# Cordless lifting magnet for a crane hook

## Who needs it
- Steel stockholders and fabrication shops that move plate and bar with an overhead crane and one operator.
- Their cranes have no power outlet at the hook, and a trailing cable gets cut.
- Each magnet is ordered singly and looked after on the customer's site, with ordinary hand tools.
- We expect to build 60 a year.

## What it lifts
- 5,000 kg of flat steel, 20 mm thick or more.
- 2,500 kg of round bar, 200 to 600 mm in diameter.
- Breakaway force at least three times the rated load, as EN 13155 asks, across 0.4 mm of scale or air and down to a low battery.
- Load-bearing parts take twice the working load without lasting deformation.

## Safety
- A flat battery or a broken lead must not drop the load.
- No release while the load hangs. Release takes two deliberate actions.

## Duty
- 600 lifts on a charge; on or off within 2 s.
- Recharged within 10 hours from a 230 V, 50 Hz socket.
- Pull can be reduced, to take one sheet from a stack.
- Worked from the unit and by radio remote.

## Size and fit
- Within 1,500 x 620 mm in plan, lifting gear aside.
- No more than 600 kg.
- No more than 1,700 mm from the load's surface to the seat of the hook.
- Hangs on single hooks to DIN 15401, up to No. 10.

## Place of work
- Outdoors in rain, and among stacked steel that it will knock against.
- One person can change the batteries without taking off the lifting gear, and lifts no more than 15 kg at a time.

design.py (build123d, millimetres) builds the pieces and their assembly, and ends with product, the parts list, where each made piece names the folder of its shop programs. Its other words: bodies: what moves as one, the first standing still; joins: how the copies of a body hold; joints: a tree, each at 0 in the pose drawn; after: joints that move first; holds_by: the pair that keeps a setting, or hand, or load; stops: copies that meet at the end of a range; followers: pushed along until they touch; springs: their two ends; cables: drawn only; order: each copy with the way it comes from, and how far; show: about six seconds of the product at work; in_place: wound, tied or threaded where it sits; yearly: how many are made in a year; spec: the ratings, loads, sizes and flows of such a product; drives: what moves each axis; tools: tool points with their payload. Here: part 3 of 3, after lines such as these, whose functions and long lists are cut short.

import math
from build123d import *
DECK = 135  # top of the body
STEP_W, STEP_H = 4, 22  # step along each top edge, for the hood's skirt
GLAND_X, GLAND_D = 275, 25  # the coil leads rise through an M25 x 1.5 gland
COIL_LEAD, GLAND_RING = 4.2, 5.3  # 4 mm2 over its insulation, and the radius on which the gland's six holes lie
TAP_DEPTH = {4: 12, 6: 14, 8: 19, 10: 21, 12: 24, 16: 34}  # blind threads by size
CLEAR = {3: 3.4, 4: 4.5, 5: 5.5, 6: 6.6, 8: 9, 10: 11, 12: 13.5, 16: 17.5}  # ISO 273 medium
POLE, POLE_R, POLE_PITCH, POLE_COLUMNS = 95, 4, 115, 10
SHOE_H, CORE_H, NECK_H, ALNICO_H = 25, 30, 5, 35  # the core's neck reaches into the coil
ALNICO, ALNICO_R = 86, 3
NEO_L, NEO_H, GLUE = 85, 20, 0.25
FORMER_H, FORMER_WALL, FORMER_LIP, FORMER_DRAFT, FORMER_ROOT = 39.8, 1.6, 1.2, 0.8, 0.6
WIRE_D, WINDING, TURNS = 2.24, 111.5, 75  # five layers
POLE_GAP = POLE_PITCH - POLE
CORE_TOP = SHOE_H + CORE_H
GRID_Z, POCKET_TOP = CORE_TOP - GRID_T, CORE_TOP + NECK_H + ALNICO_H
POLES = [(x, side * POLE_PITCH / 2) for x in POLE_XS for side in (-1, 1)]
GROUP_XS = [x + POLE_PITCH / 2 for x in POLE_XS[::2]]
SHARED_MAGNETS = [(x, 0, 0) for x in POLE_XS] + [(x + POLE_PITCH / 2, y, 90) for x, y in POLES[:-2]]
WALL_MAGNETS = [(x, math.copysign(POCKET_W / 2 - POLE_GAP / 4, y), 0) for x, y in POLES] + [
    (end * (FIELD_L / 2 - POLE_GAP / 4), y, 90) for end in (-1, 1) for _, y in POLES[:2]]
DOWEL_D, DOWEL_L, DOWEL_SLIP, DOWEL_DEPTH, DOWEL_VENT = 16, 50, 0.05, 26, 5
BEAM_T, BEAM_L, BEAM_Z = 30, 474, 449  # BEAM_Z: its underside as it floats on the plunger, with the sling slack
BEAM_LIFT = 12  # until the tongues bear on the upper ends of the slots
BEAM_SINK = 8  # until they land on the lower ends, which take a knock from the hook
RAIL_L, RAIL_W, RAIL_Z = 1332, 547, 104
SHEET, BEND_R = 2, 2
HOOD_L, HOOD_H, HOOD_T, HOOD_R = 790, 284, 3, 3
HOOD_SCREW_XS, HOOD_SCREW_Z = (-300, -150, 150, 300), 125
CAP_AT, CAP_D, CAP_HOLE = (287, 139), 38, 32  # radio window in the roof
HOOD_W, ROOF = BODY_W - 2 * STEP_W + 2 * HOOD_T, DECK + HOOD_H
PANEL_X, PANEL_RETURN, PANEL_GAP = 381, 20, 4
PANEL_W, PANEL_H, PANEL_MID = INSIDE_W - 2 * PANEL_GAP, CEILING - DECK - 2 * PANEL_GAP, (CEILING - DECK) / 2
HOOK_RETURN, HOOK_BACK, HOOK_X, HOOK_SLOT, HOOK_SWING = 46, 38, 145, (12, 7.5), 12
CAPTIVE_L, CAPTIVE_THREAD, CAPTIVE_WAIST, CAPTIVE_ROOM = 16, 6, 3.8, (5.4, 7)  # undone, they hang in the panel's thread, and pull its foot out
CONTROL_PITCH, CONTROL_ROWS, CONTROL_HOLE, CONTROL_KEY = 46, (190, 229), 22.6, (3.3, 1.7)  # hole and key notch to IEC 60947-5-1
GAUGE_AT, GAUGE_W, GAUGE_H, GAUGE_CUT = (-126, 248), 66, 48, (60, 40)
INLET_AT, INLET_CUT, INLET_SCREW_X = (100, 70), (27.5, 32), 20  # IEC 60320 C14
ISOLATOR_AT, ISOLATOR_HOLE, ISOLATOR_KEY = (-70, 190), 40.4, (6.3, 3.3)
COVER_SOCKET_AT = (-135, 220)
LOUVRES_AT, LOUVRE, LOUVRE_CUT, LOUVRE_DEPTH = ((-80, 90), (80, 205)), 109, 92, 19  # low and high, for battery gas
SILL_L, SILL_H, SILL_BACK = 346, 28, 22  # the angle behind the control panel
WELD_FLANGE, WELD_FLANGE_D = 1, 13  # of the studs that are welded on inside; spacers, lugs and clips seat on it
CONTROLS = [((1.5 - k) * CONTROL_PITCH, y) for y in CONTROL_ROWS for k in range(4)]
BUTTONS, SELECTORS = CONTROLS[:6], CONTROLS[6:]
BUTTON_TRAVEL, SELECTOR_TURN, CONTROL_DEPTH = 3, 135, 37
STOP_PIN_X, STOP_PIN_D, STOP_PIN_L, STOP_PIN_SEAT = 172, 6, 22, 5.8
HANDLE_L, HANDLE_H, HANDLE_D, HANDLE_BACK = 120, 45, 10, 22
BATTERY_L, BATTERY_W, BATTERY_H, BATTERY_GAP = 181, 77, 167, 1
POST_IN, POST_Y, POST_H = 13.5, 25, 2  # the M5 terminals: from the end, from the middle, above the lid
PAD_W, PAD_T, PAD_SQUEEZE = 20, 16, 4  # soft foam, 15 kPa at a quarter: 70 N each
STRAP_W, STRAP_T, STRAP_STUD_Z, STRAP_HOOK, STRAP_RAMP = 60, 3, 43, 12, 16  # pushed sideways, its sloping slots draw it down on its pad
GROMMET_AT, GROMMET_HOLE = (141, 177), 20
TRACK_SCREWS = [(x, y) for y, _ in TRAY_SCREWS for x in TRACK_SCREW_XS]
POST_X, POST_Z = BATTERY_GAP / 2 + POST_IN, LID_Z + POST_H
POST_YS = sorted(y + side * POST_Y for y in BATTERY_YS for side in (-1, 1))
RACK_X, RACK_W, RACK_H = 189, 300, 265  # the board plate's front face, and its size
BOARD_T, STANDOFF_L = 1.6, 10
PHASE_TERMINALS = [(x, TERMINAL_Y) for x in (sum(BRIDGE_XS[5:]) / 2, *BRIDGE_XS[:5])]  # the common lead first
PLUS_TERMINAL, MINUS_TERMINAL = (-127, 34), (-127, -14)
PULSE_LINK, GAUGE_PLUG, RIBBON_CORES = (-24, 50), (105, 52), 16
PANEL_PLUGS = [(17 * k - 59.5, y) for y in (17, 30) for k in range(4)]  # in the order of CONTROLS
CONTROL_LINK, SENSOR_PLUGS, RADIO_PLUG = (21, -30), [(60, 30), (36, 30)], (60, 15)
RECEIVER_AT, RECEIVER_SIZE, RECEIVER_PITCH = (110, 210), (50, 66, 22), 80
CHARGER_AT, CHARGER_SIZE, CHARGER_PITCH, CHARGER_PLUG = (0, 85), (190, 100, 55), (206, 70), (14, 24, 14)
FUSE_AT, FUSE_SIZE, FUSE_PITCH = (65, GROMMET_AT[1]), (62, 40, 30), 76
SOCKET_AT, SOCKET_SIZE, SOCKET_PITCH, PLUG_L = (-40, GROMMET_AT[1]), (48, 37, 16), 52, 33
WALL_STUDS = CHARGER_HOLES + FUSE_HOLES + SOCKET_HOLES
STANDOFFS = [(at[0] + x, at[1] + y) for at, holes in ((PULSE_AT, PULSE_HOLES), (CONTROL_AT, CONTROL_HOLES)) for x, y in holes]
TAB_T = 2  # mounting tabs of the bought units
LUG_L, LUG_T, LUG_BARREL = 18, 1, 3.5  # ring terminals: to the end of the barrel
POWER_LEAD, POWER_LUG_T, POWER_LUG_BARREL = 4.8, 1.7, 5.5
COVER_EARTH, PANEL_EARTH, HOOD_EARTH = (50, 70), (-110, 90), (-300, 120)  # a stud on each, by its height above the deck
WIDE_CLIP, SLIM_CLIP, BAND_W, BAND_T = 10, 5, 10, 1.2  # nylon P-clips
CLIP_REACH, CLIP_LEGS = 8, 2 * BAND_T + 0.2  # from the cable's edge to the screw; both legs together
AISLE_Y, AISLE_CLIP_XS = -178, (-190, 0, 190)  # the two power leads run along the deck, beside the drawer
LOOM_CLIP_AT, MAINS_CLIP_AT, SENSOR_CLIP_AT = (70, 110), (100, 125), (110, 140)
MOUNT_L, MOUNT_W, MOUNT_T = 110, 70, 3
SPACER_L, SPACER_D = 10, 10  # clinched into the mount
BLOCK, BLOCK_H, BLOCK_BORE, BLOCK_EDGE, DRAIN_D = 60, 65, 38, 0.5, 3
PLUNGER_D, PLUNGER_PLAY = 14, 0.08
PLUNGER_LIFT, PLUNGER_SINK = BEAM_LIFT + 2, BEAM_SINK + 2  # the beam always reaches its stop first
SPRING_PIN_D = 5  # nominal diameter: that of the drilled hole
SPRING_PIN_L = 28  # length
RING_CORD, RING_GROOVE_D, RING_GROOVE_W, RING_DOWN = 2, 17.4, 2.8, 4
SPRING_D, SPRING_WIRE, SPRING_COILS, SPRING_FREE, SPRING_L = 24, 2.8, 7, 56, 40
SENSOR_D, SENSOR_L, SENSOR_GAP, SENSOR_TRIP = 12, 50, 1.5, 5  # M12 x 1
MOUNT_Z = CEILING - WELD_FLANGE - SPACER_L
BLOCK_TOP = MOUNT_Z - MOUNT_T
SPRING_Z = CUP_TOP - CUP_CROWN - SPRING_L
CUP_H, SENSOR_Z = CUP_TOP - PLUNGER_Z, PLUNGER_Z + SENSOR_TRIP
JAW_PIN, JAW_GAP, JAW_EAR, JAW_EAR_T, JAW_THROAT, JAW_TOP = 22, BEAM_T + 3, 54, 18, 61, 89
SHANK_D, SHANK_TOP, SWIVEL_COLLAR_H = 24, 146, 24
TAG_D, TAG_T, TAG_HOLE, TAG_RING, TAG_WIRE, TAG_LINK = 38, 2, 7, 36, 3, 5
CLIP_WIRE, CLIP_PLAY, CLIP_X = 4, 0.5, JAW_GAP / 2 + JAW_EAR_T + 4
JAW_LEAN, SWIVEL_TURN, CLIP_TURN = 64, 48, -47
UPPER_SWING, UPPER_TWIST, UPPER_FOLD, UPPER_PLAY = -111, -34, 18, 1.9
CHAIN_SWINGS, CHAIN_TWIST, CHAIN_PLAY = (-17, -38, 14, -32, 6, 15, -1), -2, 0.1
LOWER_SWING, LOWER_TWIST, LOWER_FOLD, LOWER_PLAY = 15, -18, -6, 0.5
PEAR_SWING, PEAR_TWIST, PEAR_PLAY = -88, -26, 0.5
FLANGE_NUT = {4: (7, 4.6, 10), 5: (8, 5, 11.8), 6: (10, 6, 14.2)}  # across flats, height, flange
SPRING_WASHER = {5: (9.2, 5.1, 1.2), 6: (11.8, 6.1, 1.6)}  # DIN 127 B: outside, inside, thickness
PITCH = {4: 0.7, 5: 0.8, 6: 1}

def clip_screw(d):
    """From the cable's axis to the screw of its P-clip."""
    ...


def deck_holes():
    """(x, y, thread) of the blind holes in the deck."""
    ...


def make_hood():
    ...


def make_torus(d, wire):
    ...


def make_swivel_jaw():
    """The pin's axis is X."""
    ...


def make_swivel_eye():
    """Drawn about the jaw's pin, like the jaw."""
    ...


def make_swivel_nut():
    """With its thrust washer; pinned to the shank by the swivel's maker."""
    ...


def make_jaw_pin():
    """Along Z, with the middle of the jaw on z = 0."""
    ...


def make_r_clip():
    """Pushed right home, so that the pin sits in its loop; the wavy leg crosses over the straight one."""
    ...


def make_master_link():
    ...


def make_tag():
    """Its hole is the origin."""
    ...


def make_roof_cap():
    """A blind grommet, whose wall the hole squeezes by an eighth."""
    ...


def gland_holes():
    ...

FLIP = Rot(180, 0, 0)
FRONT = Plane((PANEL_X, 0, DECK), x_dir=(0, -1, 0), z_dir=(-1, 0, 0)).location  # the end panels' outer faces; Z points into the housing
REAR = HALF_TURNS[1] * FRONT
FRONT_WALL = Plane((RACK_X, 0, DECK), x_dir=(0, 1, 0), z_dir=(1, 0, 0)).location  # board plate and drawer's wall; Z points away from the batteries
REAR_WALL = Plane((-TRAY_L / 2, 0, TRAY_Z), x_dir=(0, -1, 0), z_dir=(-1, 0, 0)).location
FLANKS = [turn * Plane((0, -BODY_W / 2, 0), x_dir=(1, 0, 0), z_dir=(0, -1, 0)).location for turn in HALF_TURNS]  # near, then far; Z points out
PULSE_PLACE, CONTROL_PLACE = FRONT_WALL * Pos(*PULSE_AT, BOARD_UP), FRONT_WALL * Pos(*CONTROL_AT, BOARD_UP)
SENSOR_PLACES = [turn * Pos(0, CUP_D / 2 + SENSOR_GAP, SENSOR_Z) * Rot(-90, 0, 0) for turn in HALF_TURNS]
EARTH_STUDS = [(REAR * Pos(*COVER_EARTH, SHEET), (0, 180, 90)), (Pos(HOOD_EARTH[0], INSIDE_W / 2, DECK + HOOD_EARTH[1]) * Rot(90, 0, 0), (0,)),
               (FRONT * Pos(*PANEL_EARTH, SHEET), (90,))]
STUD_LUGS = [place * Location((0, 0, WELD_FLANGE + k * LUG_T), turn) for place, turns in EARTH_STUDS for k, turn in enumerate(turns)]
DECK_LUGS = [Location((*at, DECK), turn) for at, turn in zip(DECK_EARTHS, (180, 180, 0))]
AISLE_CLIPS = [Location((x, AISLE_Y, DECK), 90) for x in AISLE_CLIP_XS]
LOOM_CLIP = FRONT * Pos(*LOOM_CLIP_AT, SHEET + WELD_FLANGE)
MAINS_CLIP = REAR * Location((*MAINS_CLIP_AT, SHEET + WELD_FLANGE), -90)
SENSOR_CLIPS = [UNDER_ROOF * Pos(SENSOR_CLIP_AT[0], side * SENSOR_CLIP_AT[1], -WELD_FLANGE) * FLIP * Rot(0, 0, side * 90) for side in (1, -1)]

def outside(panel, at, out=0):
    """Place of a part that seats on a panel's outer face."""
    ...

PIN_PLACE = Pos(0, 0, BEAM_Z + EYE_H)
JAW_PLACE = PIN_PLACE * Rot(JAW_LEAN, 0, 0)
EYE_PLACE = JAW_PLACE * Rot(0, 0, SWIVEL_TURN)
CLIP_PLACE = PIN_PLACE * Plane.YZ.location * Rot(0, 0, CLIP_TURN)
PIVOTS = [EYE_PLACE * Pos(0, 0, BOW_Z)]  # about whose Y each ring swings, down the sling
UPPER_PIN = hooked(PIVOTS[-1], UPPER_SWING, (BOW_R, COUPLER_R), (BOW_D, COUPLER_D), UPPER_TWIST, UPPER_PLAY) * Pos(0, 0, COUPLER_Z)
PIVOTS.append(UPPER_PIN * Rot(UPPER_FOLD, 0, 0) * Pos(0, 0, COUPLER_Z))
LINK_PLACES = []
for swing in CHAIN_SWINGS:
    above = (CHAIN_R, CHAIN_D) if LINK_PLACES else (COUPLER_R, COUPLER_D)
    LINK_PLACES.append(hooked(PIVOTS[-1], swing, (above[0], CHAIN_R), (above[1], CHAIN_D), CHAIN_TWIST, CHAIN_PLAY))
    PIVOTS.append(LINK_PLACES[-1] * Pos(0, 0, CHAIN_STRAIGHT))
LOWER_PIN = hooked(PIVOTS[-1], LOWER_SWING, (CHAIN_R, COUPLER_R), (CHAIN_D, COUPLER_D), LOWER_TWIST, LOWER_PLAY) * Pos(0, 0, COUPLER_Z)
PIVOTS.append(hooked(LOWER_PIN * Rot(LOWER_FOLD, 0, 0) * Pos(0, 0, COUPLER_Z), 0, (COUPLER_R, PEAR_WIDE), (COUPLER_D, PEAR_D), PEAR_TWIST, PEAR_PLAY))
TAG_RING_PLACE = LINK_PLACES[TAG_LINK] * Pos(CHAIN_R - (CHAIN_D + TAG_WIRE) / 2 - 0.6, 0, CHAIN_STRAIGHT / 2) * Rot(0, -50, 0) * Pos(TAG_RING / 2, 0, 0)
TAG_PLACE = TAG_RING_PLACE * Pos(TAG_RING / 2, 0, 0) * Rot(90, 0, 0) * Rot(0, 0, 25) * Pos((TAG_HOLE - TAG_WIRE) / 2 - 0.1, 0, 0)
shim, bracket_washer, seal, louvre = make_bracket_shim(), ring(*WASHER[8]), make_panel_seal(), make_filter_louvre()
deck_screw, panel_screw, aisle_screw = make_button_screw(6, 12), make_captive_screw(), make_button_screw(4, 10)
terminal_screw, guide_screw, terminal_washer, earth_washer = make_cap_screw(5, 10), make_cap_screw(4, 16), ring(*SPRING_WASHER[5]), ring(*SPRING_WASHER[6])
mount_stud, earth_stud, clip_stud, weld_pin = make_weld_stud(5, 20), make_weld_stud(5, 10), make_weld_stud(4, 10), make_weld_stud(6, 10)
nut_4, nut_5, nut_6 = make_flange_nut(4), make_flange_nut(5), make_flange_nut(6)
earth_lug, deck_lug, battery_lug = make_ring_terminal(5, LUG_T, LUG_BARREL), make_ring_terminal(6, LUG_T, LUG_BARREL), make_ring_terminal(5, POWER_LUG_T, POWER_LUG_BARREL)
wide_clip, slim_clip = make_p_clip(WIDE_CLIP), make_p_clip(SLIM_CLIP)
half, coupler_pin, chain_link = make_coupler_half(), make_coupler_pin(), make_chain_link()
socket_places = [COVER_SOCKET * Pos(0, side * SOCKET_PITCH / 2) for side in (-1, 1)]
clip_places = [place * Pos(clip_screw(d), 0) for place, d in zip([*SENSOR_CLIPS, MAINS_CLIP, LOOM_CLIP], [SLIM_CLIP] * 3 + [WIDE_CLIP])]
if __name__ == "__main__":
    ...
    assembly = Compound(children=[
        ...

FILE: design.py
        *[place * Pos(0, 0, TAB_T) * nut_4 for place in socket_places],  # Socket nut
        *[outside(REAR, at) * louvre for at in LOUVRES_AT],  # Filter louvre
        Pos(0, 0, ROOF) * FLIP * make_hood(),  # Hood-1
        Pos(*CAP_AT, ROOF) * make_roof_cap(),  # Roof cap-1
        *[flank * Pos(x, HOOD_SCREW_Z, HOOD_T - STEP_W) * deck_screw for flank in FLANKS for x in HOOD_SCREW_XS],  # Hood screw

        *[place * earth_stud for place, _ in EARTH_STUDS],  # Earth stud
        *[place * earth_lug for place in STUD_LUGS],  # Earth lug
        *[place * Pos(0, 0, WELD_FLANGE + len(turns) * LUG_T) * nut_5 for place, turns in EARTH_STUDS],  # Earth nut
        *[place * deck_lug for place in DECK_LUGS],  # Deck earth lug
        *[place * Pos(0, 0, LUG_T) * earth_washer for place in DECK_LUGS],  # Earth washer
        *[place * Pos(0, 0, LUG_T + SPRING_WASHER[6][2]) * deck_screw for place in DECK_LUGS],  # Earth screw
        *[place * wide_clip for place in AISLE_CLIPS + [LOOM_CLIP]],  # Wide clip
        *[place * slim_clip for place in (*SENSOR_CLIPS, MAINS_CLIP)],  # Slim clip
        *[place * Pos(clip_screw(WIDE_CLIP), 0, CLIP_LEGS) * aisle_screw for place in AISLE_CLIPS],  # Clip screw
        *[place * Pos(0, 0, -WELD_FLANGE) * clip_stud for place in clip_places],  # Clip stud
        *[place * Pos(0, 0, CLIP_LEGS) * nut_4 for place in clip_places],  # Clip nut

        JAW_PLACE * make_swivel_jaw(),  # Swivel jaw-1
        EYE_PLACE * make_swivel_eye(),  # Swivel eye-1
        JAW_PLACE * Pos(0, 0, JAW_TOP + SWIVEL_COLLAR_H + 0.3) * make_swivel_nut(),  # Swivel nut-1
        CLIP_PLACE * make_jaw_pin(),  # Jaw pin-1
        CLIP_PLACE * Pos(0, 0, CLIP_X + CLIP_PLAY / 2) * make_r_clip(),  # R-clip-1
        UPPER_PIN * Rot(0, 180, 0) * half,  # Upper coupler-1
        UPPER_PIN * coupler_pin,  # Upper coupler pin-1
        UPPER_PIN * Rot(UPPER_FOLD, 0, 0) * half,  # Upper knuckle-1
        LOWER_PIN * Rot(0, 180, 0) * half,  # Lower coupler-1
        LOWER_PIN * coupler_pin,  # Lower coupler pin-1
        LOWER_PIN * Rot(LOWER_FOLD, 0, 0) * half,  # Lower knuckle-1
        LINK_PLACES[0] * chain_link,  # First link-1
        LINK_PLACES[1] * chain_link,  # Second link-1
        LINK_PLACES[2] * chain_link,  # Third link-1
        LINK_PLACES[3] * chain_link,  # Fourth link-1
        LINK_PLACES[4] * chain_link,  # Fifth link-1
        LINK_PLACES[5] * chain_link,  # Sixth link-1
        LINK_PLACES[6] * chain_link,  # Seventh link-1
        PIVOTS[-1] * Rot(0, PEAR_SWING, 0) * make_master_link(),  # Master link-1
        TAG_RING_PLACE * make_torus(TAG_RING, TAG_WIRE),  # Tag ring-1
        TAG_PLACE * make_tag(),  # Sling tag-1
    ])


# ======================================================================== Wiring


def spot(place, x=0, y=0, z=0):
    return [round(v, 3) for v in (place * Pos(x, y, z)).position]


def way(place, x=0, y=0, z=0):
    return [round(v, 5) for v in (place * Pos(x, y, z)).position - place.position]


def lead(d, colour, *corners):
    """A wire in straight runs through the corners, each bent to three and a half diameters."""
    corners = [Vector(*corner) for corner in corners]
    runs = [(b - a).normalized() for a, b in zip(corners, corners[1:])]
    points = [(corners[0], runs[0])]
    for corner, before, after in zip(corners[1:], runs, runs[1:]):
        setback = 3.5 * d * math.tan(math.radians(before.get_angle(after)) / 2)
        points += [(corner - before * setback, before), (corner + after * setback, after)]
    points.append((corners[-1], runs[-1]))
    return {"d": d, "finish": colour + " plastic", "through": [["frame", [round(v, 2) for v in at], [round(v, 4) for v in run]] for at, run in points]}


def on_pulse_board(at, up=7):
    return spot(PULSE_PLACE, *at, BOARD_T + up)


def on_control_board(at, up=7):
    return spot(CONTROL_PLACE, *at, BOARD_T + up)


def forward(point, x):
    """The same place across the housing, at another x."""
    return (x, point[1], point[2])


def coil_leads():
    """The four coils of a group are in series. Their leads rise where the four corners meet, and run along the duct to the gland."""
    low, corner, nip = CORE_TOP + FORMER_H / 2, 5.2, (POLE_PITCH - WINDING) / 2
    upper, lower, cheek = POCKET_TOP + 9, POCKET_TOP + 4, POCKET_TOP - 14
    # (group, hole in the gland, height in the duct): the common lead, then the five feeds
    lanes = [(3, 3, upper + 4.5), (0, 4, upper), (1, 2, upper), (2, 1, lower), (3, 5, lower), (4, 0, upper)]
    leads = []
    for k, ((group, hole, z), terminal) in enumerate(zip(lanes, PHASE_TERMINALS)):
        x, (shift, y), end = GROUP_XS[group], gland_holes()[hole], on_pulse_board(terminal)
        start, shaft, rise = (x + (corner if k else -corner), -corner, low), x + (2.5 if k else -2.5), (GLAND_X + shift, y)
        side = -abs(y) if z == lower else y  # a low lead rises on its own coil's side, and crosses over along the duct
        leads.append(lead(COIL_LEAD, "brown" if k else "blue", start, (shaft, side, cheek), (shaft, side, z), (*rise, z), (*rise, end[2] + 5 * k),
                          (GLAND_X - 45, end[1], end[2]), end))
    for a, b in zip(GROUP_XS, GROUP_XS[1:]):  # the common ends, from group to group
        leads.append(lead(COIL_LEAD, "blue", (a - corner, -corner, low), (a - 1, -3.5, cheek), (a - 1, -9.5, upper), (b - 1, -9.5, upper), (b - 1, -3.5, cheek), (b - corner, -corner, low)))
    for x in GROUP_XS:  # from coil to coil
        leads += [lead(WIRE_D, "brown", (x + side * 25, -nip, low), (x + side * 25, nip, low)) for side in (-1, 1)]
        leads.append(lead(WIRE_D, "brown", (x - nip, 25, low), (x + nip, 25, low)))
    return leads


def through(place, *corners):
    return [spot(place, *corner) for corner in corners]


def pack_leads():
    """On the drawer: from the end posts through the grommet to fuse box and socket, and from the charger."""
    x, y = GROMMET_AT
    plus, minus = [(end * POST_X, POST_YS[0] - LUG_L, POST_Z + POWER_LUG_BARREL / 2) for end in (-1, 1)]
    fuse_in, fuse_out = FUSE_AT[0] + FUSE_SIZE[0] / 2, FUSE_AT[0] - FUSE_SIZE[0] / 2
    socket, charger = SOCKET_AT[0] + SOCKET_SIZE[0] / 2, CHARGER_AT[1] + CHARGER_SIZE[1] / 2
    return [
        lead(POWER_LEAD, "red", plus, (plus[0], 2.5 - x, plus[2]), *through(REAR_WALL, (x - 2.5, y, 20), (fuse_in, y, 20))),
        lead(POWER_LEAD, "red", *through(REAR_WALL, (fuse_out, y + 8, 15), (socket, y + 8, 10))),
        lead(POWER_LEAD, "black", minus, (minus[0], -2.5 - x, minus[2]), *through(REAR_WALL, (x + 2.5, y, 42), (fuse_out - 4, y - 8, 42), (socket + 18, y - 8, 10), (socket, y - 8, 10))),
        lead(2.5, "red", *through(REAR_WALL, (fuse_out + 10, charger, 20), (fuse_out + 10, y - FUSE_SIZE[1] / 2, 20))),
        lead(2.5, "black", *through(REAR_WALL, (socket + 15, charger, 10), (socket + 15, y - 12, 10), (socket, y - 12, 10))),
    ]


def cover_pole(k, plug):
    """(x, y, z) on the rear cover at which pole k (minus, plus, earth) leaves its socket or its plug."""
    x, y = COVER_SOCKET_AT
    return x + 11 * (k - 1), y - SOCKET_SIZE[0] / 2 - PLUG_L if plug else y + SOCKET_SIZE[0] / 2, SHEET + WELD_FLANGE + 10


def plug_tail(k, back):
    """From the cover's plug, in a loop that lets a hand in behind the cover."""
    x, y, z = cover_pole(k, plug=True)
    return through(REAR, (x, y, z), (x, y - 18, z), (x, y - 18, 55), (x, y + 60, 55), (x, y + 60, back))

def power_leads():
    """On the rear cover, from the battery plug through the isolator to the cover's socket; from its plug along the deck to the pulse board."""
    end, low = SOCKET_AT[0] - SOCKET_SIZE[0] / 2 - PLUG_L, DECK + BAND_T + WIDE_CLIP / 2
    plug_plus, plug_minus = [through(REAR_WALL, *[(x, SOCKET_AT[1] + side * 8, z) for x, z in ((end, 10), (end - 35, 10), (end - 35, out))]) for side, out in ((1, 95), (-1, 75))]
    switch_in, switch_out = [spot(REAR, ISOLATOR_AT[0] + side * 10, ISOLATOR_AT[1], 57) for side in (1, -1)]

    def into_socket(k, back):
        x, y, z = cover_pole(k, plug=False)
        return through(REAR, (x, y + 18, back), (x, y + 18, z), (x, y, z))

    def aisle(y, x, terminal):
        board = on_pulse_board(terminal)
        return [(-x, y, low + 60), (-x, y, low), (x, y, low), (x, y, board[2]), forward(board, x), board]

    return [
        lead(POWER_LEAD, "red", *plug_plus, (-280, 60, DECK + 70), (-280, switch_in[1], DECK + 70), forward(switch_in, -280), switch_in),
        lead(POWER_LEAD, "red", switch_out, forward(switch_out, -300), *into_socket(1, PANEL_X - 300)),
        lead(POWER_LEAD, "black", *plug_minus, (-260, 60, DECK + 70), (-260, -100, DECK + 70), *into_socket(0, PANEL_X - 260)),
        lead(POWER_LEAD, "red", *plug_tail(1, PANEL_X - 285), *aisle(AISLE_Y - 2.5, 285, PLUS_TERMINAL)),
        lead(POWER_LEAD, "black", *plug_tail(0, PANEL_X - 270), *aisle(AISLE_Y + 2.5, 270, MINUS_TERMINAL)),
    ]


def mains_leads():
    live, neutral, earth = [(INLET_AT[0] + x, INLET_AT[1] + y) for x, y in ((7, 3), (-7, 3), (0, 7))]
    entries = [spot(REAR_WALL, CHARGER_AT[0] - CHARGER_SIZE[0] / 2 - CHARGER_PLUG[0], CHARGER_AT[1] + y, CHARGER_SIZE[2] / 2) for y in (7, 0, -7)]
    leads = []
    for colour, tab, entry, shift in zip(("brown", "blue"), (live, neutral), entries, (1.25, -1.25)):
        x, y, z = MAINS_CLIP_AT[0], MAINS_CLIP_AT[1] + shift, SHEET + WELD_FLANGE + BAND_T + SLIM_CLIP / 2
        leads.append(lead(2.4, colour, *through(REAR, (*tab, 32), (*tab, 55), (x + 28, y, 55), (x + 28, y, z), (x - 70, y, z), (x - 70, y, 70)),
                          (-300, entry[1] + 30, entry[2] + 80), (entry[0], entry[1] + 30, entry[2]), entry))

    def tail(lug):
        return through(lug, (LUG_L, 0, LUG_BARREL / 2), (LUG_L + 12, 0, LUG_BARREL / 2))

    inlet, cover, charger, hood, panel = map(tail, STUD_LUGS)
    to_cover, to_hood, to_panel = map(tail, DECK_LUGS)
    x, y, z = cover_pole(2, plug=False)
    return leads + [lead(2.4, "green", *corners) for corners in (
        (*inlet, *through(REAR, (earth[0] - 28, earth[1], 48), (*earth, 48), (*earth, 32))),
        (*cover, *through(REAR, (-15, COVER_EARTH[1] + 20, z), (-15, y + 12, z), (x, y + 12, z), (x, y, z))),
        (*plug_tail(2, PANEL_X - 300), (to_cover[1][0], to_cover[1][1], DECK + 60), *to_cover[::-1]),
        (*charger, *through(REAR, (40, 115, 70)), (-300, entries[2][1] + 30, entries[2][2] + 80), (entries[2][0], entries[2][1] + 30, entries[2][2]), entries[2]),
        (*hood, (to_hood[1][0], hood[1][1], DECK + 40), *to_hood[::-1]),
        (*panel, (PANEL_X - 45, panel[1][1] + 30, DECK + 200), (to_panel[1][0], to_panel[1][1], DECK + 200), *to_panel[::-1]))]


def signal_leads():
    """The controls' leads are gathered in a clip on the panel, and hang in a loop that lets it stand aside."""
    leads = []
    for k, (at, plug) in enumerate(zip(CONTROLS, PANEL_PLUGS)):
        across, up, _ = Vector(3.45 * (k > 0), 0).rotate(Axis.Z, 360 * k / 7)
        x, z, back = LOOM_CLIP_AT[0] + across, SHEET + WELD_FLANGE + BAND_T + WIDE_CLIP / 2 + up, CONTROL_DEPTH + 16 + 5 * (k // 4)
        socket = on_control_board(plug)
        leads.append(lead(3, "grey", *through(FRONT, (*at, CONTROL_DEPTH), (*at, back), (at[0], CONTROL_ROWS[0] - 25, back), (x, LOOM_CLIP_AT[1] + 22, z),
                                              (x, 45 + up, z), (x, 45 + up, 80 - up)), forward(socket, RACK_X + 70), socket))
    gauge, gauge_plug = spot(FRONT, *GAUGE_AT, 22), on_pulse_board(GAUGE_PLUG)
    radio, radio_plug = spot(FRONT_WALL, RECEIVER_AT[0] - 15, RECEIVER_AT[1], RECEIVER_SIZE[2]), on_control_board(RADIO_PLUG)
    for place, holder, plug in zip(SENSOR_PLACES, SENSOR_CLIPS, SENSOR_PLUGS):
        switch, clip, socket = spot(place, z=SENSOR_L + 6), spot(holder, z=BAND_T + SLIM_CLIP / 2), on_control_board(plug)
        leads.append(lead(4.7, "black", switch, (0, clip[1], switch[2]), forward(clip, 60), forward(clip, RACK_X + 50), (RACK_X + 50, socket[1], clip[2]),
                          forward(socket, RACK_X + 50), socket))
    for core in range(RIBBON_CORES):
        across = (core - (RIBBON_CORES - 1) / 2) * 1.27
        low, high = on_pulse_board((PULSE_LINK[0] + across, PULSE_LINK[1]), 9), on_control_board((CONTROL_LINK[0] + across, CONTROL_LINK[1]), 9)
        leads.append(lead(1, "grey" if core else "red", low, forward(low, RACK_X + 28), forward(high, RACK_X + 28), high))
    return leads + [
        lead(3, "grey", gauge, forward(gauge, 320), (320, gauge_plug[1], DECK + 60), (275, gauge_plug[1], DECK + 60), forward(gauge_plug, 275), gauge_plug),
        lead(3, "grey", radio, forward(radio, RACK_X + 42), forward(radio_plug, RACK_X + 42), radio_plug),
    ]


# ======================================================================== Product


def copies(name, count, first=1):
    return [f"{name}-{k}" for k in range(first, first + count)]


def put(names, direction=None, travel=None):
    return {"put": names, "from": direction, "travel": travel} if direction else {"put": names}


def halves(name, count, direction, travel):
    """The first half of the copies from one side, and the second half from the other."""
    return [put(copies(name, count // 2), direction, travel), put(copies(name, count // 2, count // 2 + 1), [-v for v in direction], travel)]


def bolt_posts(posts):
    return [put([f"{name}-{k}" for k in posts], ABOVE, 20) for name in ("Terminal washer", "Terminal screw")]


def made(name, material, finish, **more):
    return {name: {"folder": name.lower().replace(" ", "_"), "material": material, "finish": finish, **more}}


def unit(name, finish, material, grams, **more):
    return {"bought": name, "finish": finish, "material": material, "grams": grams, **more}


def thread(male, d, pitch, start, end):
    return {"male": male, "d": d, "pitch": pitch, "from": start, "to": end}


def flange_nut(d, grams):
    return unit(f"serrated flange nut M{d}, class 8, zinc plated", ZINC, "steel, class 8", grams, threads=[thread(False, d, PITCH[d], [0, 0, 0], [0, 0, FLANGE_NUT[d][1]])])


def weld_stud(d, length, grams):
    return unit(f"large-flange weld stud M{d} x {length}, steel 4.8, copper plated", "copper", S235, grams, threads=[thread(True, d, PITCH[d], [0, 0, 2], [0, 0, length])])


def hooked_on(panel, group):
    """An end panel goes in with its foot swung out, and hooks on as it is swung home."""
    return {**put([group], way(panel, z=-1), 120), "turn": {"at": spot(panel, 0, PANEL_MID + PANEL_H / 2, SHEET), "axis": way(panel, x=1), "angle": HOOK_SWING}}


def sling_hinge(name, on, place, axis):
    """It is free once the crane has drawn the rest of the sling clear of the yoke. A ring also swings sideways and twists in the next."""
    return {"name": name, "type": "hinge", "on": on, "moves": name, "at": spot(place), "axis": way(place, *axis), "slack": True,
            "after": {other: angle for other, angle in TAUT.items() if other != name}}


ABOVE, BELOW, NEAR, FAR, AHEAD, BEHIND = [0, 0, 1], [0, 0, -1], [0, -1, 0], [0, 1, 0], [1, 0, 0], [-1, 0, 0]
BLACK, ORANGE, STEEL, ZINC, SLING_STEEL = "black paint", "#f08a00 paint", "steel", "zinc steel", "#6b645c paint"
S235, S355, S690QL, DC01 = "mild steel S235", "structural steel S355", "structural steel S690QL", "steel DC01"
POLE_COUNT = len(POLES)
# The sling is bought made up, tested and tagged, so that its parts go on as one unit.
SLING = "chain sling 13 mm grade 100, 6.7 t, with jaw swivel and master link"
BUTTON = "panel push button 22 mm, momentary, flush, 5 A, lit 12 V"
SELECTOR = "selector switch 22 mm, four positions with detents, 5 A"
ISOLATOR = "battery isolator 100 A 96 V, rotary with detents"
CONNECTOR = "battery connector, two-pole 50 A 600 V, keyed and shrouded"
COVER_CONNECTOR = "battery connector, two poles and a leading earth, 50 A 600 V, keyed and shrouded"
GAUGE = "battery gauge 72 V 10 mA, snap-in"
BARREL = [thread(True, 22, 1, [0, 0, 0], [0, 0, -16])]
BARREL_NUT = [thread(False, 22, 1, [0, 0, 0], [0, 0, 3])]
LINKS = [f"{k} link" for k in ("First", "Second", "Third", "Fourth", "Fifth", "Sixth", "Seventh")]
LINK_NAMES = [link.lower() for link in LINKS]
BUTTON_NAMES = ["pick-up", "magnetise", "unlock", "release", "power", "alarm"]
SELECTOR_NAMES = ["mode", "force level"]
SLING_COPIES = ["Swivel jaw-1", "Swivel eye-1", "Swivel nut-1", *[f"{end} {part}-1" for end in ("Upper", "Lower") for part in ("coupler", "coupler pin", "knuckle")],
                *[link + "-1" for link in LINKS], "Master link-1", "Tag ring-1", "Sling tag-1"]
HOOD_STUDS = copies("Mount stud", 4) + copies("Hook pin", 4) + copies("Clip stud", 2)
FUSE_POSTS = [len(POST_YS), 2 * len(POST_YS)]
OTHER_POSTS = [k for k in range(1, 2 * len(POST_YS)) if k not in FUSE_POSTS]
SLACK = {"jaw": JAW_LEAN, "upper coupler": UPPER_SWING, "upper knuckle": UPPER_FOLD, **dict(zip(LINK_NAMES, CHAIN_SWINGS)),
         "lower coupler": LOWER_SWING, "lower knuckle": LOWER_FOLD, "master link": PEAR_SWING}
TAUT = {name: -angle for name, angle in SLACK.items()}

product = {
    "name": "Battery electro-permanent lifting magnet, 5,000 kg",
    "yearly": 60,
    "pieces": {
        **made("Magnet body", S235, BLACK, threads=[thread(False, d, PITCH[d], [x, y, DECK], [x, y, DECK - TAP_DEPTH[d] + 2]) for x, y, d in deck_holes()]),
        **made("Pole core", S235, STEEL), **made("Pole shoe", S235, STEEL), **made("Pole grid", "stainless steel 304", "stainless steel"),
        **made("Coil former", "PA6-GF30", "black plastic"),
        **made("Upright", S355, BLACK), **made("Yoke foot", S355, BLACK), **made("Cross beam", S690QL, BLACK),
        **made("Rail half", S235, BLACK), **made("Bracket plate", S235, BLACK), **made("Bracket strut", S235, BLACK), **made("Bracket shim", DC01, BLACK),
        **made("Hood", DC01, ORANGE), **made("Control panel", DC01, BLACK), **made("Rear cover", DC01, BLACK),
        **made("Drawer runner", "acetal (POM)", "white plastic"), **made("Drawer guide", "aluminium 6061-T6", "aluminium"), **made("Drawer front", DC01, ZINC),
        **made("Sill", DC01, ZINC), **made("Board plate", DC01, ZINC), **made("Battery tray", DC01, ZINC), **made("Battery strap", DC01, ZINC),
        **made("Battery mat", "rubber EPDM", "black rubber"), **made("Battery pad", "foam", "black rubber"),
        **made("Battery link", "copper", "tin"), **made("Terminal guard", "ABS V0", "white plastic"),
        **made("Panel seal", "foam", "black rubber"), **made("Roof washer", "foam", "black rubber"), **made("Detector mount", DC01, ZINC),
        **made("Detector block", "aluminium 6061-T6", "aluminium",
               threads=[thread(False, SENSOR_D, 1, *[[0, side * across / 2, SENSOR_Z - BLOCK_TOP] for across in (BLOCK, BLOCK_BORE)]) for side in (-1, 1)]),
        **made("Plunger guide", "brass C360", "nickel"),
        **made("Plunger", "stainless steel 303", "stainless steel"), **made("Plunger spring", "stainless steel 304", "stainless steel"),
        **made("Pulse board", "FR4", "green plastic"), **made("Control board", "FR4", "green plastic"),

        "AlNiCo block": unit(f"AlNiCo 5 magnet {ALNICO} x {ALNICO} x {ALNICO_H}, ground, with a 13.5 hole", STEEL, "AlNiCo", 1850),
        "Shared magnet": unit(f"NdFeB magnet N48SH {NEO_L} x {NEO_H} x {POLE_GAP - 2 * GLUE}", "nickel", "NdFeB", 249),
        "Wall magnet": unit(f"NdFeB magnet N48SH {NEO_L} x {NEO_H} x {POLE_GAP / 2 - 2 * GLUE}", "nickel", "NdFeB", 121),
        "Winding": unit(f"enamelled copper wire {WIRE_D} mm, class H, {TURNS} turns", "copper", "copper", 1020),
        "Potting": unit("filled epoxy casting resin", "black plastic", "epoxy", 1410),
        "Coil gland": unit("brass cable gland M25 x 1.5 with a six-hole insert", "nickel", "brass", 74, threads=[thread(True, GLAND_D, 1.5, [0, 0, 0], [0, 0, -8])]),
        # Each screw that has no lock nut or spring washer is bought with a locking patch to DIN 267-28.
        "Tie screw": {"bought": "ISO4762 M12x70", "finish": "stainless steel"},  # not magnetic, or it would short the AlNiCo
        "Shoe screw": {"bought": "ISO4762 M10x30"},
        "Foot dowel": {"bought": f"ISO2338 {DOWEL_D}x{DOWEL_L}"},
        "Foot screw": {"bought": "ISO4762 M16x55", "finish": "blackened steel"},
        "Keeper bolt": {"bought": "ISO4762 M10x45", "finish": "blackened steel"},
        "Keeper nut": {"bought": "ISO7040 M10", "finish": "blackened steel"},
        "Draw pin": unit(f"slotted spring pin ISO 8752 {SPRING_PIN_D} x {SPRING_PIN_L}, heavy duty, 17.54 kN", "blackened steel", "spring steel", 2.567),
        "Bracket screw": {"bought": "ISO4762 M8x25", "finish": "blackened steel"}, "Bracket washer": {"bought": "ISO7089 M8", "finish": "blackened steel"},
        "Drawer guide screw": {"bought": "ISO7380 M6x40", "finish": ZINC}, "Runner screw": {"bought": "ISO7380 M6x20", "finish": ZINC},
        "Handle screw": {"bought": "ISO7380 M5x12", "finish": ZINC}, "Stop pin": {"bought": f"ISO2338 {STOP_PIN_D}x{STOP_PIN_L}"},
        "Drawer handle": unit(f"bow handle, {HANDLE_L} between centres, {HANDLE_D} round, tapped M5", "aluminium", "aluminium", 38,
                              threads=[thread(False, 5, PITCH[5], [side * HANDLE_L / 2, 0, 0], [side * HANDLE_L / 2, 0, 11]) for side in (-1, 1)]),
        **{name: {"bought": "ISO7380 M6x12", "finish": ZINC} for name in ("Plate screw", "Tray screw", "Sill screw", "Earth screw", "Hood screw")},
        "Panel screw": unit(f"captive button head screw M5 x {CAPTIVE_L}, waisted", ZINC, "steel, class 8.8", 2.7,
                            threads=[thread(True, 5, PITCH[5], [0, 0, CAPTIVE_THREAD - CAPTIVE_L], [0, 0, -CAPTIVE_L])]),
        "Clip screw": {"bought": "ISO7380 M4x10", "finish": ZINC},
        "Guide screw": {"bought": "ISO4762 M4x16", "finish": ZINC},
        "Terminal screw": {"bought": "ISO4762 M5x10", "finish": "stainless steel"},
        "Board screw": {"bought": "ISO7045 M3x6"}, "Inlet screw": {"bought": "ISO10642 M3x10"}, "Inlet nut": {"bought": "ISO4032 M3"},
        "Standoff": {"bought": f"STANDOFF M3x{STANDOFF_L}"},
        "Sill standoff": unit(f"self-clinching standoff M5 x {SILL_BACK}, counterbored, steel", ZINC, S235, 3.3,
                              threads=[thread(False, 5, PITCH[5], [0, 0, 0], [0, 0, SILL_BACK - CAPTIVE_ROOM[1]])]),
        "Unit stud": {"bought": "STUD M4x10"}, "Strap stud": {"bought": "STUD M6x15"}, "Runner stud": {"bought": "STUD M5x15"},
        "Mount stud": weld_stud(5, 20, 3.4), "Earth stud": weld_stud(5, 10, 2.2), "Clip stud": weld_stud(4, 10, 1.8), "Socket stud": weld_stud(4, 10, 1.8),
        "Hook pin": unit("large-flange weld pin 6 x 10, steel 4.8, copper plated", "copper", S235, 3),
        **{name: flange_nut(4, 1.5) for name in ("Unit nut", "Clip nut", "Socket nut")},
        **{name: flange_nut(5, 2.1) for name in ("Mount nut", "Earth nut", "Runner nut")}, "Strap nut": flange_nut(6, 3.8),
        # Its bore is a size up, for the scatter of welded studs.
        "Mount spacer": unit(f"self-clinching spacer, plain, {CLEAR[6]} x {SPACER_D} x {SPACER_L + MOUNT_T}, steel", ZINC, S235, 4.5),
        "Terminal washer": unit("spring lock washer M5, DIN 127 B, 5.1 x 9.2 x 1.2", ZINC, ZINC, 0.4),
        "Earth washer": unit("spring lock washer M6, DIN 127 B, 6.1 x 11.8 x 1.6", ZINC, ZINC, 0.9),
        **{name: unit(f"nylon P-clip {d} mm, {BAND_W} wide, M4, black", "black plastic", "PA6", grams, flexible=True)
           for name, d, grams in (("Wide clip", WIDE_CLIP, 0.85), ("Slim clip", SLIM_CLIP, 0.6))},
        "Plunger O-ring": {"bought": f"ORING {PLUNGER_D}x{RING_CORD}"},

        "Battery": unit("sealed lead-acid battery 12 V 24 Ah, M5 terminals", "dark grey plastic", "ABS", 7000,
                        threads=[thread(False, 5, 0.8, [POST_IN - BATTERY_L / 2, y, BATTERY_H + POST_H], [POST_IN - BATTERY_L / 2, y, BATTERY_H + POST_H - 12]) for y in (-POST_Y, POST_Y)]),
        "Battery lug": unit("bare ring terminal 6 mm2, M5", "tin", "copper", 2.2),
        "Link fuse": unit("bolt-in fuse 63 A 125 V DC, with tags for M5", "tin", "copper", 12),
        "Terminal boot": unit("insulating boot for an M5 battery terminal", "black rubber", "rubber", 2),
        "Earth lug": unit("ring terminal M5, 1.5 mm2", "tin", "copper", 1.3),
        "Deck earth lug": unit("ring terminal M6, 1.5 mm2", "tin", "copper", 1.5),
        "Grommet": unit("rubber grommet for a 20 mm hole, 20 x 14, 2 mm panel", "black rubber", "rubber", 2),
        "Charger": unit("lead-acid battery charger 230 V to 72 V 3 A, isolated, fanless, with thermal cut-out", "aluminium", "aluminium", 1600),
        "Fuse box": unit("covered two-way fuse box 125 V DC, with a 40 A time-lag fuse and a 5 A fuse", "black plastic", "PA6", 90),
        "Battery socket": unit(CONNECTOR, "grey plastic", "PC", 35), "Battery plug": unit(CONNECTOR, "grey plastic", "PC", 30),
        "Cover socket": unit(COVER_CONNECTOR, "blue plastic", "PC", 40), "Cover plug": unit(COVER_CONNECTOR, "blue plastic", "PC", 35),
        "Filter louvre": unit(f"filter louvre IP54 {LOUVRE} x {LOUVRE}, snap-in", "dark grey plastic", "ABS", 60),
        "Radio receiver": unit("radio remote receiver 12 V 50 mA, serial output, with a four-button hand-held remote", "grey plastic", "ABS", 70),
        "Landing switch": unit("inductive proximity switch M12 x 1, 12 V 10 mA, PNP, 4 mm", "nickel", "brass", 30, threads=[thread(True, SENSOR_D, 1, [0, 0, 0], [0, 0, SENSOR_L])]),
        "Landing switch nut": {"bought": "ISO4035 M12x1"},
        "Button body": unit(BUTTON, "stainless steel", "stainless steel", 28, threads=BARREL),
        "Button cap": unit(BUTTON, "stainless steel", "stainless steel", 3),
        "Button nut": unit("panel nut M22 x 1", "nickel", "brass", 4, threads=BARREL_NUT),
        "Selector body": unit(SELECTOR, "stainless steel", "stainless steel", 30, threads=BARREL),
        "Selector knob": unit(SELECTOR, "stainless steel", "stainless steel", 14),
        "Selector nut": unit("panel nut M22 x 1", "nickel", "brass", 4, threads=BARREL_NUT),
        "Gauge case": unit(GAUGE, "light grey plastic", "ABS", 35),
        "Gauge face": unit(GAUGE, "black plastic", "PC", 2),
        "Gauge display": unit(GAUGE, "dark grey plastic", "glass", 2),
        "Mains inlet": unit("IEC 60320 C14 inlet 250 V with fuse 3.15 A", "black plastic", "PA6", 18),
        "Isolator body": unit(ISOLATOR, "black plastic", "PA6", 120, threads=[thread(True, 40, 1.5, [0, 0, 0], [0, 0, -16])]),
        "Isolator knob": unit(ISOLATOR, "red plastic", "PA6", 14),
        "Isolator nut": unit("panel nut M40 x 1.5", "black plastic", "PA6", 4, threads=[thread(False, 40, 1.5, [0, 0, 0], [0, 0, 6])]),
        "Roof cap": unit(f"blind rubber plug for a {CAP_HOLE} mm hole, {HOOD_T} mm panel", "black rubber", "rubber", 5),

        **{name: unit(SLING, finish, "alloy steel", grams) for name, finish, grams in (
            ("Swivel jaw", STEEL, 1328), ("Swivel eye", SLING_STEEL, 1124), ("Swivel nut", ZINC, 118), ("Jaw pin", ZINC, 287),
            ("Upper coupler", SLING_STEEL, 292), ("Upper knuckle", SLING_STEEL, 292), ("Upper coupler pin", STEEL, 90),
            ("Lower coupler", SLING_STEEL, 292), ("Lower knuckle", SLING_STEEL, 292), ("Lower coupler pin", STEEL, 90),
            *[(link, SLING_STEEL, 151) for link in LINKS], ("Master link", SLING_STEEL, 2960), ("Tag ring", ZINC, 6), ("Sling tag", "#b9b23c paint", 17))},
        "R-clip": unit(f"long R-clip {CLIP_WIRE} x 120, yellow zinc", "brass", "spring steel", 32, flexible=True),
    },
    "bodies": {
        "frame": ["Magnet body-1"],
        "beam": ["Cross beam-1", "Draw pin-1", *copies("Keeper bolt", 2), *copies("Keeper nut", 2)],
        "plunger": ["Plunger-1"],
        "jaw": ["Swivel jaw-1", "Swivel nut-1", "Jaw pin-1", "R-clip-1"],  # the pin is free to turn in the jaw as well
        "swivel": ["Swivel eye-1"],
        "upper coupler": ["Upper coupler-1", "Upper coupler pin-1"], "upper knuckle": ["Upper knuckle-1"],
        **{name: [LINKS[k] + "-1"] + ["Tag ring-1", "Sling tag-1"] * (k == TAG_LINK) for k, name in enumerate(LINK_NAMES)},
        "lower coupler": ["Lower coupler-1", "Lower coupler pin-1"], "lower knuckle": ["Lower knuckle-1"],
        "master link": ["Master link-1"],
        **{name: [f"Button cap-{k + 1}"] for k, name in enumerate(BUTTON_NAMES)},
        **{name: [f"Selector knob-{k + 1}"] for k, name in enumerate(SELECTOR_NAMES)},
        "isolator": ["Isolator knob-1"],
    },
    "joins": [
        *[[f"Winding-{k}", f"Coil former-{k}", "linked"] for k in range(1, POLE_COUNT + 1)],
        *[[f"Coil former-{k}", "Potting-1", "glue"] for k in range(1, POLE_COUNT + 1)],  # the resin also bonds windings, AlNiCo and cores
        *[[magnet, "Potting-1", "glue"] for magnet in copies("Shared magnet", len(SHARED_MAGNETS)) + copies("Wall magnet", len(WALL_MAGNETS))],
        ["Potting-1", "Magnet body-1", "glue"], ["Pole grid-1", "Potting-1", "glue"],
        ["Draw pin-1", "Cross beam-1", "press"], *[[f"Stop pin-{k}", f"Drawer runner-{k}", "press"] for k in (1, 2)],
        *[[f"Upright-{k}", f"Yoke foot-{k}", "weld"] for k in (1, 2)],
        ["Rail half-1", "Rail half-2", "weld"],
        *[[f"Bracket strut-{k}", f"Bracket plate-{k}", "weld"] for k in range(1, 9)],
        *[[f"Bracket strut-{k}", f"Rail half-{half}", "weld"] for k, half in enumerate((2, 2, 1, 1, 1, 1, 2, 2), 1)],
        *[[stud, "Board plate-1", "press"] for stud in copies("Standoff", len(STANDOFFS)) + copies("Unit stud", 2)],  # all are self-clinching
        *[[stud, "Battery tray-1", "press"] for stud in copies("Unit stud", len(WALL_STUDS), 3) + copies("Strap stud", 4) + copies("Runner stud", 8)],
        *[[standoff, sheet, "press"] for sheet, first in (("Sill-1", 1), ("Drawer front-1", 3)) for standoff in copies("Sill standoff", 2, first)],
        *[[spacer, "Detector mount-1", "press"] for spacer in copies("Mount spacer", 4)],
        *[[stud, "Hood-1", "weld"] for stud in HOOD_STUDS + ["Earth stud-2"]],  # studs and pins are welded by capacitor discharge
        *[[stud, "Rear cover-1", "weld"] for stud in ("Earth stud-1", "Clip stud-3", *copies("Socket stud", 2))],
        *[[stud, "Control panel-1", "weld"] for stud in ("Earth stud-3", "Clip stud-4")],
        ["Panel seal-1", "Control panel-1", "glue"], ["Panel seal-2", "Rear cover-1", "glue"],
        *[[pad, "Terminal guard-1", "glue"] for pad in copies("Battery pad", 2)],
        ["Gauge face-1", "Gauge case-1", "glue"], ["Gauge display-1", "Gauge case-1", "glue"],
        ["Gauge case-1", "Control panel-1", "snap"], ["Roof cap-1", "Hood-1", "snap"], ["Grommet-1", "Battery tray-1", "snap"],
        *[[louvre, "Rear cover-1", "snap"] for louvre in copies("Filter louvre", 2)],
        ["R-clip-1", "Jaw pin-1", "clamp"],  # pushed right home, it is captive round the pin and doesn't squeeze it
        ["Tag ring-1", LINKS[TAG_LINK] + "-1", "linked"], ["Sling tag-1", "Tag ring-1", "linked"],
    ],
    "joints": [
        {"name": "beam", "type": "slide", "on": "frame", "moves": "beam", "at": [0, 0, BEAM_Z], "axis": ABOVE, "range": [-BEAM_SINK, BEAM_LIFT], "holds_by": "load", "after": TAUT},
        {"name": "plunger", "type": "slide", "on": "frame", "moves": "plunger", "at": [0, 0, MOUNT_Z], "axis": ABOVE, "range": [-PLUNGER_SINK, PLUNGER_LIFT]},
        {**sling_hinge("jaw", "beam", PIN_PLACE, AHEAD), "range": [-2 * JAW_LEAN, 0]},
        {"name": "swivel", "type": "hinge", "on": "jaw", "moves": "swivel", "at": spot(JAW_PLACE, z=JAW_TOP + SWIVEL_COLLAR_H / 2), "axis": way(JAW_PLACE, z=1), "after": TAUT},
        sling_hinge("upper coupler", "swivel", PIVOTS[0], FAR),
        sling_hinge("upper knuckle", "upper coupler", UPPER_PIN, AHEAD),
        *[sling_hinge(name, above, pivot, FAR) for name, above, pivot in zip(LINK_NAMES, ["upper knuckle"] + LINK_NAMES, PIVOTS[1:])],
        sling_hinge("lower coupler", LINK_NAMES[-1], PIVOTS[-2], FAR),
        sling_hinge("lower knuckle", "lower coupler", LOWER_PIN, AHEAD),
        sling_hinge("master link", "lower knuckle", PIVOTS[-1], FAR),
        *[{"name": name, "type": "slide", "on": "frame", "moves": name, "at": spot(FRONT, *at), "axis": BEHIND, "range": [0, BUTTON_TRAVEL]} for name, at in zip(BUTTON_NAMES, BUTTONS)],
        *[{"name": name, "type": "hinge", "on": "frame", "moves": name, "at": spot(FRONT, *at), "axis": BEHIND, "range": [0, SELECTOR_TURN],
           "holds_by": [f"Selector body-{k + 1}", f"Selector knob-{k + 1}"]} for k, (name, at) in enumerate(zip(SELECTOR_NAMES, SELECTORS))],
        {"name": "isolator", "type": "hinge", "on": "frame", "moves": "isolator", "at": spot(REAR, *ISOLATOR_AT), "axis": BEHIND, "range": [0, 90],
         "holds_by": ["Isolator body-1", "Isolator knob-1"]},
    ],
    "stops": [
        *[{"joint": "beam", "at": end, "between": ["Cross beam-1", "Upright-1"]} for end in (-BEAM_SINK, BEAM_LIFT)],
        *[{"joint": "jaw", "at": angle, "between": ["Swivel jaw-1", "Cross beam-1"]} for angle in (-2 * JAW_LEAN, 0)],
        {"joint": "plunger", "at": -PLUNGER_SINK, "between": ["Plunger-1", "Detector block-1"]},
        {"joint": "plunger", "at": PLUNGER_LIFT, "between": ["Plunger-1", "Plunger guide-1"]},
    ],
    "followers": [{"joint": "plunger", "between": ["Plunger-1", "Cross beam-1"], "toward": 1}],  # should the spring fail to, the draw pin takes it along after 1.5 mm
    "springs": [{"copy": "Plunger spring-1", "from": ["frame", [0, 0, SPRING_Z]], "to": ["plunger", [0, 0, SPRING_Z + SPRING_L]]}],
    # 230 V, 1.3 A: inlet with its 3.15 A fuse -> charger's plug (1.5 mm2).
    # Earth (1.5 mm2): inlet -> stud on the rear cover -> charger's plug, and -> cover plug -> deck; hood and control panel each have a stud and a lead to the deck.
    # 72 V, 3 A: charger -> 5 A fuse -> batteries, and back from the socket's minus (1.5 mm2).
    # 72 V, 110 A at the peak and 30 A r.m.s. at six cycles a minute: six batteries, four links and the 63 A link fuse -> 40 A fuse -> battery plug
    #   -> isolator -> cover plug -> pulse board, and back through both plugs (6 mm2). With these two and the charger's plug pulled, the rear cover is free.
    #   The fuses clear short circuits only. A timer on the control board shuts off the coils' common lead after 1.5 s, whatever the controller does.
    #   Half bridges on the pulse board drive the common lead and the five coil groups, either way round (4 mm2, through the gland).
    #   The gauge reads this rail behind the board's 1 A fuse.
    # 12 V, 0.3 A: converter on the pulse board -> gate drivers, and by the ribbon to the control board, which feeds and reads
    #   the six lit buttons, two selectors, the radio receiver and both landing switches, each on its own plug. 5 V: a regulator on each board.
    #   Buttons, selectors, receiver, landing switches and gauge each have their own kind of plug, which fits no other socket.
    # There is no stop button: without current the magnet keeps its state. Release needs two buttons, and both landing switches through a gate behind the controller.
    # The power button only wakes the controller; the isolator cuts the supply.
    # Leads end on the boards' own sockets and screw terminals, without their plugs and lugs; the hand-held remote is left out
    "cables": coil_leads() + pack_leads() + power_leads() + mains_leads() + signal_leads(),
    "order": [
        # The body lies pocket side up until its shoes are on; the directions are those of the finished magnet
        put(["Magnet body-1"]),
        *[{"group": f"coil {k}", "steps": [put([f"Coil former-{k}"]), {"put": [f"Winding-{k}"], "in_place": "wound"}]} for k in range(1, POLE_COUNT + 1)],
        *[put([f"@coil {k}"], BELOW, 80) for k in range(1, POLE_COUNT + 1)],
        put(copies("AlNiCo block", POLE_COUNT), BELOW, 80),
        put(["Pole grid-1"], BELOW, 50),
        put(copies("Pole core", POLE_COUNT), BELOW, 50),
        put(copies("Tie screw", POLE_COUNT), BELOW, 100),
        put(copies("Shared magnet", len(SHARED_MAGNETS)), BELOW, 50),
        put(copies("Wall magnet", len(WALL_MAGNETS)), BELOW, 50),
        put(["Coil gland-1"], ABOVE, 20),
        {"put": ["Potting-1"], "in_place": "poured"},
        put(copies("Pole shoe", POLE_COUNT), BELOW, 10),
        put(copies("Shoe screw", 2 * POLE_COUNT), BELOW, 50),
        # Switched off, the magnet now goes on the surface grinder, where all its shoes are finished together.
        *halves("Foot dowel", 4, NEAR, 30),

        # Boards, sill and drawer go onto the open deck; for service they are reached through the hood's ends.
        {"group": "board plate", "steps": [
            put(["Board plate-1"]), put(copies("Standoff", len(STANDOFFS)) + copies("Unit stud", 2), BEHIND, 15)]},
        put(["@board plate"], ABOVE, 20), put(copies("Plate screw", 2), ABOVE, 20),
        put(["Pulse board-1", "Control board-1", "Radio receiver-1"], AHEAD, 20),
        put(copies("Board screw", len(STANDOFFS)) + copies("Unit nut", 2), AHEAD, 20),
        {"group": "sill", "steps": [put(["Sill-1"]), put(copies("Sill standoff", 2), BEHIND, 30)]},
        put(["@sill"], ABOVE, 20), put(copies("Sill screw", 2), ABOVE, 40),
        *[{"group": f"runner {k}", "steps": [put([f"Drawer runner-{k}"]), put([f"Stop pin-{k}"], side, 30)]} for k, side in ((1, NEAR), (2, FAR))],
        {"group": "drawer front", "steps": [
            put(["Drawer front-1"]), put(copies("Sill standoff", 2, 3), AHEAD, 30), put(["Drawer handle-1"], ABOVE, 10), put(copies("Handle screw", 2), BELOW, 50)]},
        {"group": "guard", "steps": [put(["Terminal guard-1"]), put(copies("Battery pad", 2), BELOW, 10)]},
        {"group": "battery pack", "steps": [
            put(["Battery tray-1"]), put(copies("Unit stud", len(WALL_STUDS), 3), AHEAD, 15), *halves("Strap stud", 4, FAR, 20), *halves("Runner stud", 8, FAR, 20),
            put(["Grommet-1"], BEHIND, 10), put(["Charger-1", "Fuse box-1"], BEHIND, 20),
            put(["Battery socket-1", "Battery plug-1"], BEHIND, 20),  # the plug is pushed in as the rear cover goes on
            put(copies("Unit nut", len(WALL_STUDS), 3), BEHIND, 70),
            put(["@runner 1"], NEAR, 20), put(["@runner 2"], FAR, 20), *halves("Runner nut", 8, NEAR, 20),
            put(["@drawer front"], BEHIND, 50), put(copies("Runner screw", 2), BEHIND, 30),
            put(["Battery mat-1"], ABOVE, 220), *[put([battery], ABOVE, 220) for battery in copies("Battery", 6)],
            # The string stays open, in two halves of 36 V, until both its ends are screwed down and covered: the link fuse goes in last and comes out first.
            put(copies("Battery link", 4) + copies("Battery lug", 2), ABOVE, 20), *bolt_posts(OTHER_POSTS), put(copies("Terminal boot", 2), ABOVE, 20),
            put(["Link fuse-1"], ABOVE, 20), *bolt_posts(FUSE_POSTS),
            put(["@guard"], ABOVE, 50), *[{"put": [f"Battery strap-{k}"], "path": [[out * STRAP_RAMP, 0, PAD_SQUEEZE], [0, 0, 200]]} for k, out in ((1, 1), (2, -1))],
            *halves("Strap nut", 4, NEAR, 20)]},

        put(["@battery pack"], ABOVE, 300), *halves("Drawer guide", 2, NEAR, 20), put(copies("Drawer guide screw", len(TRACK_SCREWS)), ABOVE, 50),
        put(copies("Tray screw", 2), BEHIND, 30),
        put(copies("Wide clip", 3) + copies("Deck earth lug", 3), ABOVE, 20),
        put(copies("Earth washer", 3), ABOVE, 10), put(copies("Earth screw", 3) + copies("Clip screw", 3), ABOVE, 20),

        # The detector goes into the hood while that lies upside down on the bench.
        {"group": "guide", "steps": [put(["Plunger guide-1"]), put(["Plunger O-ring-1"], ABOVE, 10)]},
        {"group": "mount", "steps": [put(["Detector mount-1"]), put(copies("Mount spacer", 4), BELOW, 20)]},
        {"group": "detector", "steps": [
            put(["Detector block-1"]), put(["Plunger spring-1"], ABOVE, 70), put(["Plunger-1"], ABOVE, 70), put(["@mount"], ABOVE, 110),
            put(["@guide"], ABOVE, 110), put(copies("Guide screw", 4), ABOVE, 30), put(["Roof washer-1"], ABOVE, 100),
            *halves("Landing switch", 2, FAR, 40), *halves("Landing switch nut", 2, FAR, 60)]},
        {"group": "hood", "steps": [
            put(["Hood-1"]), put(HOOD_STUDS, BELOW, 20), put(["Earth stud-2"], NEAR, 20), put(["Roof cap-1"], ABOVE, 15),
            put(["@detector"], BELOW, 110), put(copies("Mount nut", 4), BELOW, 80),
            put(copies("Slim clip", 2), BELOW, 20), put(copies("Clip nut", 2), BELOW, 20), put(["Earth lug-4"], NEAR, 20), put(["Earth nut-2"], NEAR, 20)]},
        put(["@hood"], ABOVE, 300), *halves("Hood screw", 8, NEAR, 20),

        *[{"group": f"upright {k}", "steps": [put([f"Yoke foot-{k}"]), put([f"Upright-{k}"], ABOVE, 10)]} for k in (1, 2)],
        put(["Cross beam-1"], ABOVE, 60), put(["Draw pin-1"], BEHIND, 40), put(["@upright 1"], NEAR, 60), put(["@upright 2"], FAR, 60),
        *halves("Foot screw", 6, NEAR, 80),
        put(copies("Keeper bolt", 2), AHEAD, 50), put(copies("Keeper nut", 2), BEHIND, 20),
        {"group": "rail", "steps": [
            put(["Rail half-1"]), put(["Rail half-2"], BEHIND, 10),
            put(copies("Bracket strut", 4), way(Location(), 0, 1, -0.8), 20), put(copies("Bracket strut", 4, 5), way(Location(), 0, -1, -0.8), 20),
            *halves("Bracket plate", 8, FAR, 10)]},
        put(["@rail"], BELOW, 130),  # with the body on trestles
        put(copies("Bracket shim", 8), BELOW, 40), *halves("Bracket washer", 16, NEAR, 10), *halves("Bracket screw", 16, NEAR, 30),
        put(SLING_COPIES, ABOVE, 700), put(["Jaw pin-1"], BEHIND, 90), put(["R-clip-1"], way(CLIP_PLACE, x=-1), 120),

        {"group": "control panel", "steps": [
            put(["Control panel-1"]), put(["Earth stud-3", "Clip stud-4"], BEHIND, 20),
            *[put([f"Button body-{k}", f"Button cap-{k}"], AHEAD, 50) for k in range(1, 7)],
            *[put([f"Selector body-{k}", f"Selector knob-{k}"], AHEAD, 50) for k in (1, 2)],
            put(copies("Button nut", 6) + copies("Selector nut", 2) + ["Earth lug-5", "Wide clip-4"], BEHIND, 50), put(["Earth nut-3", "Clip nut-4"], BEHIND, 20),
            put(["Gauge case-1", "Gauge face-1", "Gauge display-1"], AHEAD, 30), put(["Panel seal-1"], BEHIND, 50)]},
        {"group": "rear cover", "steps": [
            put(["Rear cover-1"]), put(["Earth stud-1", "Clip stud-3", *copies("Socket stud", 2)], AHEAD, 20),
            put(["Mains inlet-1", *copies("Filter louvre", 2)], BEHIND, 40), put(copies("Inlet screw", 2), BEHIND, 20),
            put(["Isolator body-1", "Isolator knob-1"], BEHIND, 70), put(["Isolator nut-1", "Earth lug-1", "Slim clip-3", *copies("Inlet nut", 2)], AHEAD, 70),
            put(["Earth lug-2"], AHEAD, 20), put(["Earth lug-3"], AHEAD, 20),
            put(["Cover socket-1", "Cover plug-1"], AHEAD, 20),  # the plug is pushed in as the cover goes on
            put(["Earth nut-1", "Clip nut-3", *copies("Socket nut", 2)], AHEAD, 20), put(["Panel seal-2"], AHEAD, 70)]},
        hooked_on(FRONT, "@control panel"), hooked_on(REAR, "@rear cover"),
        *halves("Panel screw", 4, AHEAD, 20),
    ],
    "show": [
        {"move": {"force level": SELECTOR_TURN, "pick-up": BUTTON_TRAVEL}, "seconds": 0.6},
        {"move": {"pick-up": 0}, "light": True, "seconds": 0.3},
        {"move": TAUT, "seconds": 2},
        {"move": {"beam": BEAM_LIFT, "magnetise": BUTTON_TRAVEL}, "seconds": 0.5},
        {"move": {"swivel": 360, "magnetise": 0}, "seconds": 1.5},
        {"move": {"beam": 0}, "seconds": 0.5},
        {"move": dict.fromkeys(TAUT, 0), "seconds": 1.5},
        {"move": {"unlock": BUTTON_TRAVEL, "release": BUTTON_TRAVEL}, "seconds": 0.4},
    ],
    "drives": [],  # the crane moves every axis; the magnet is switched without moving parts
    "tools": [{"on": "Pole shoe-10", "at": [0, 0, 0], "payload_kg": 5000}],
    "spec": {"size": [RAIL_L, None, None], "grams": 520000, "volts": 72,
             "loads": [{"on": "Cross beam-1", "newtons": 54000, "way": ABOVE, "at": spot(PIN_PLACE)}]},  # 5,000 kg and its own weight
}
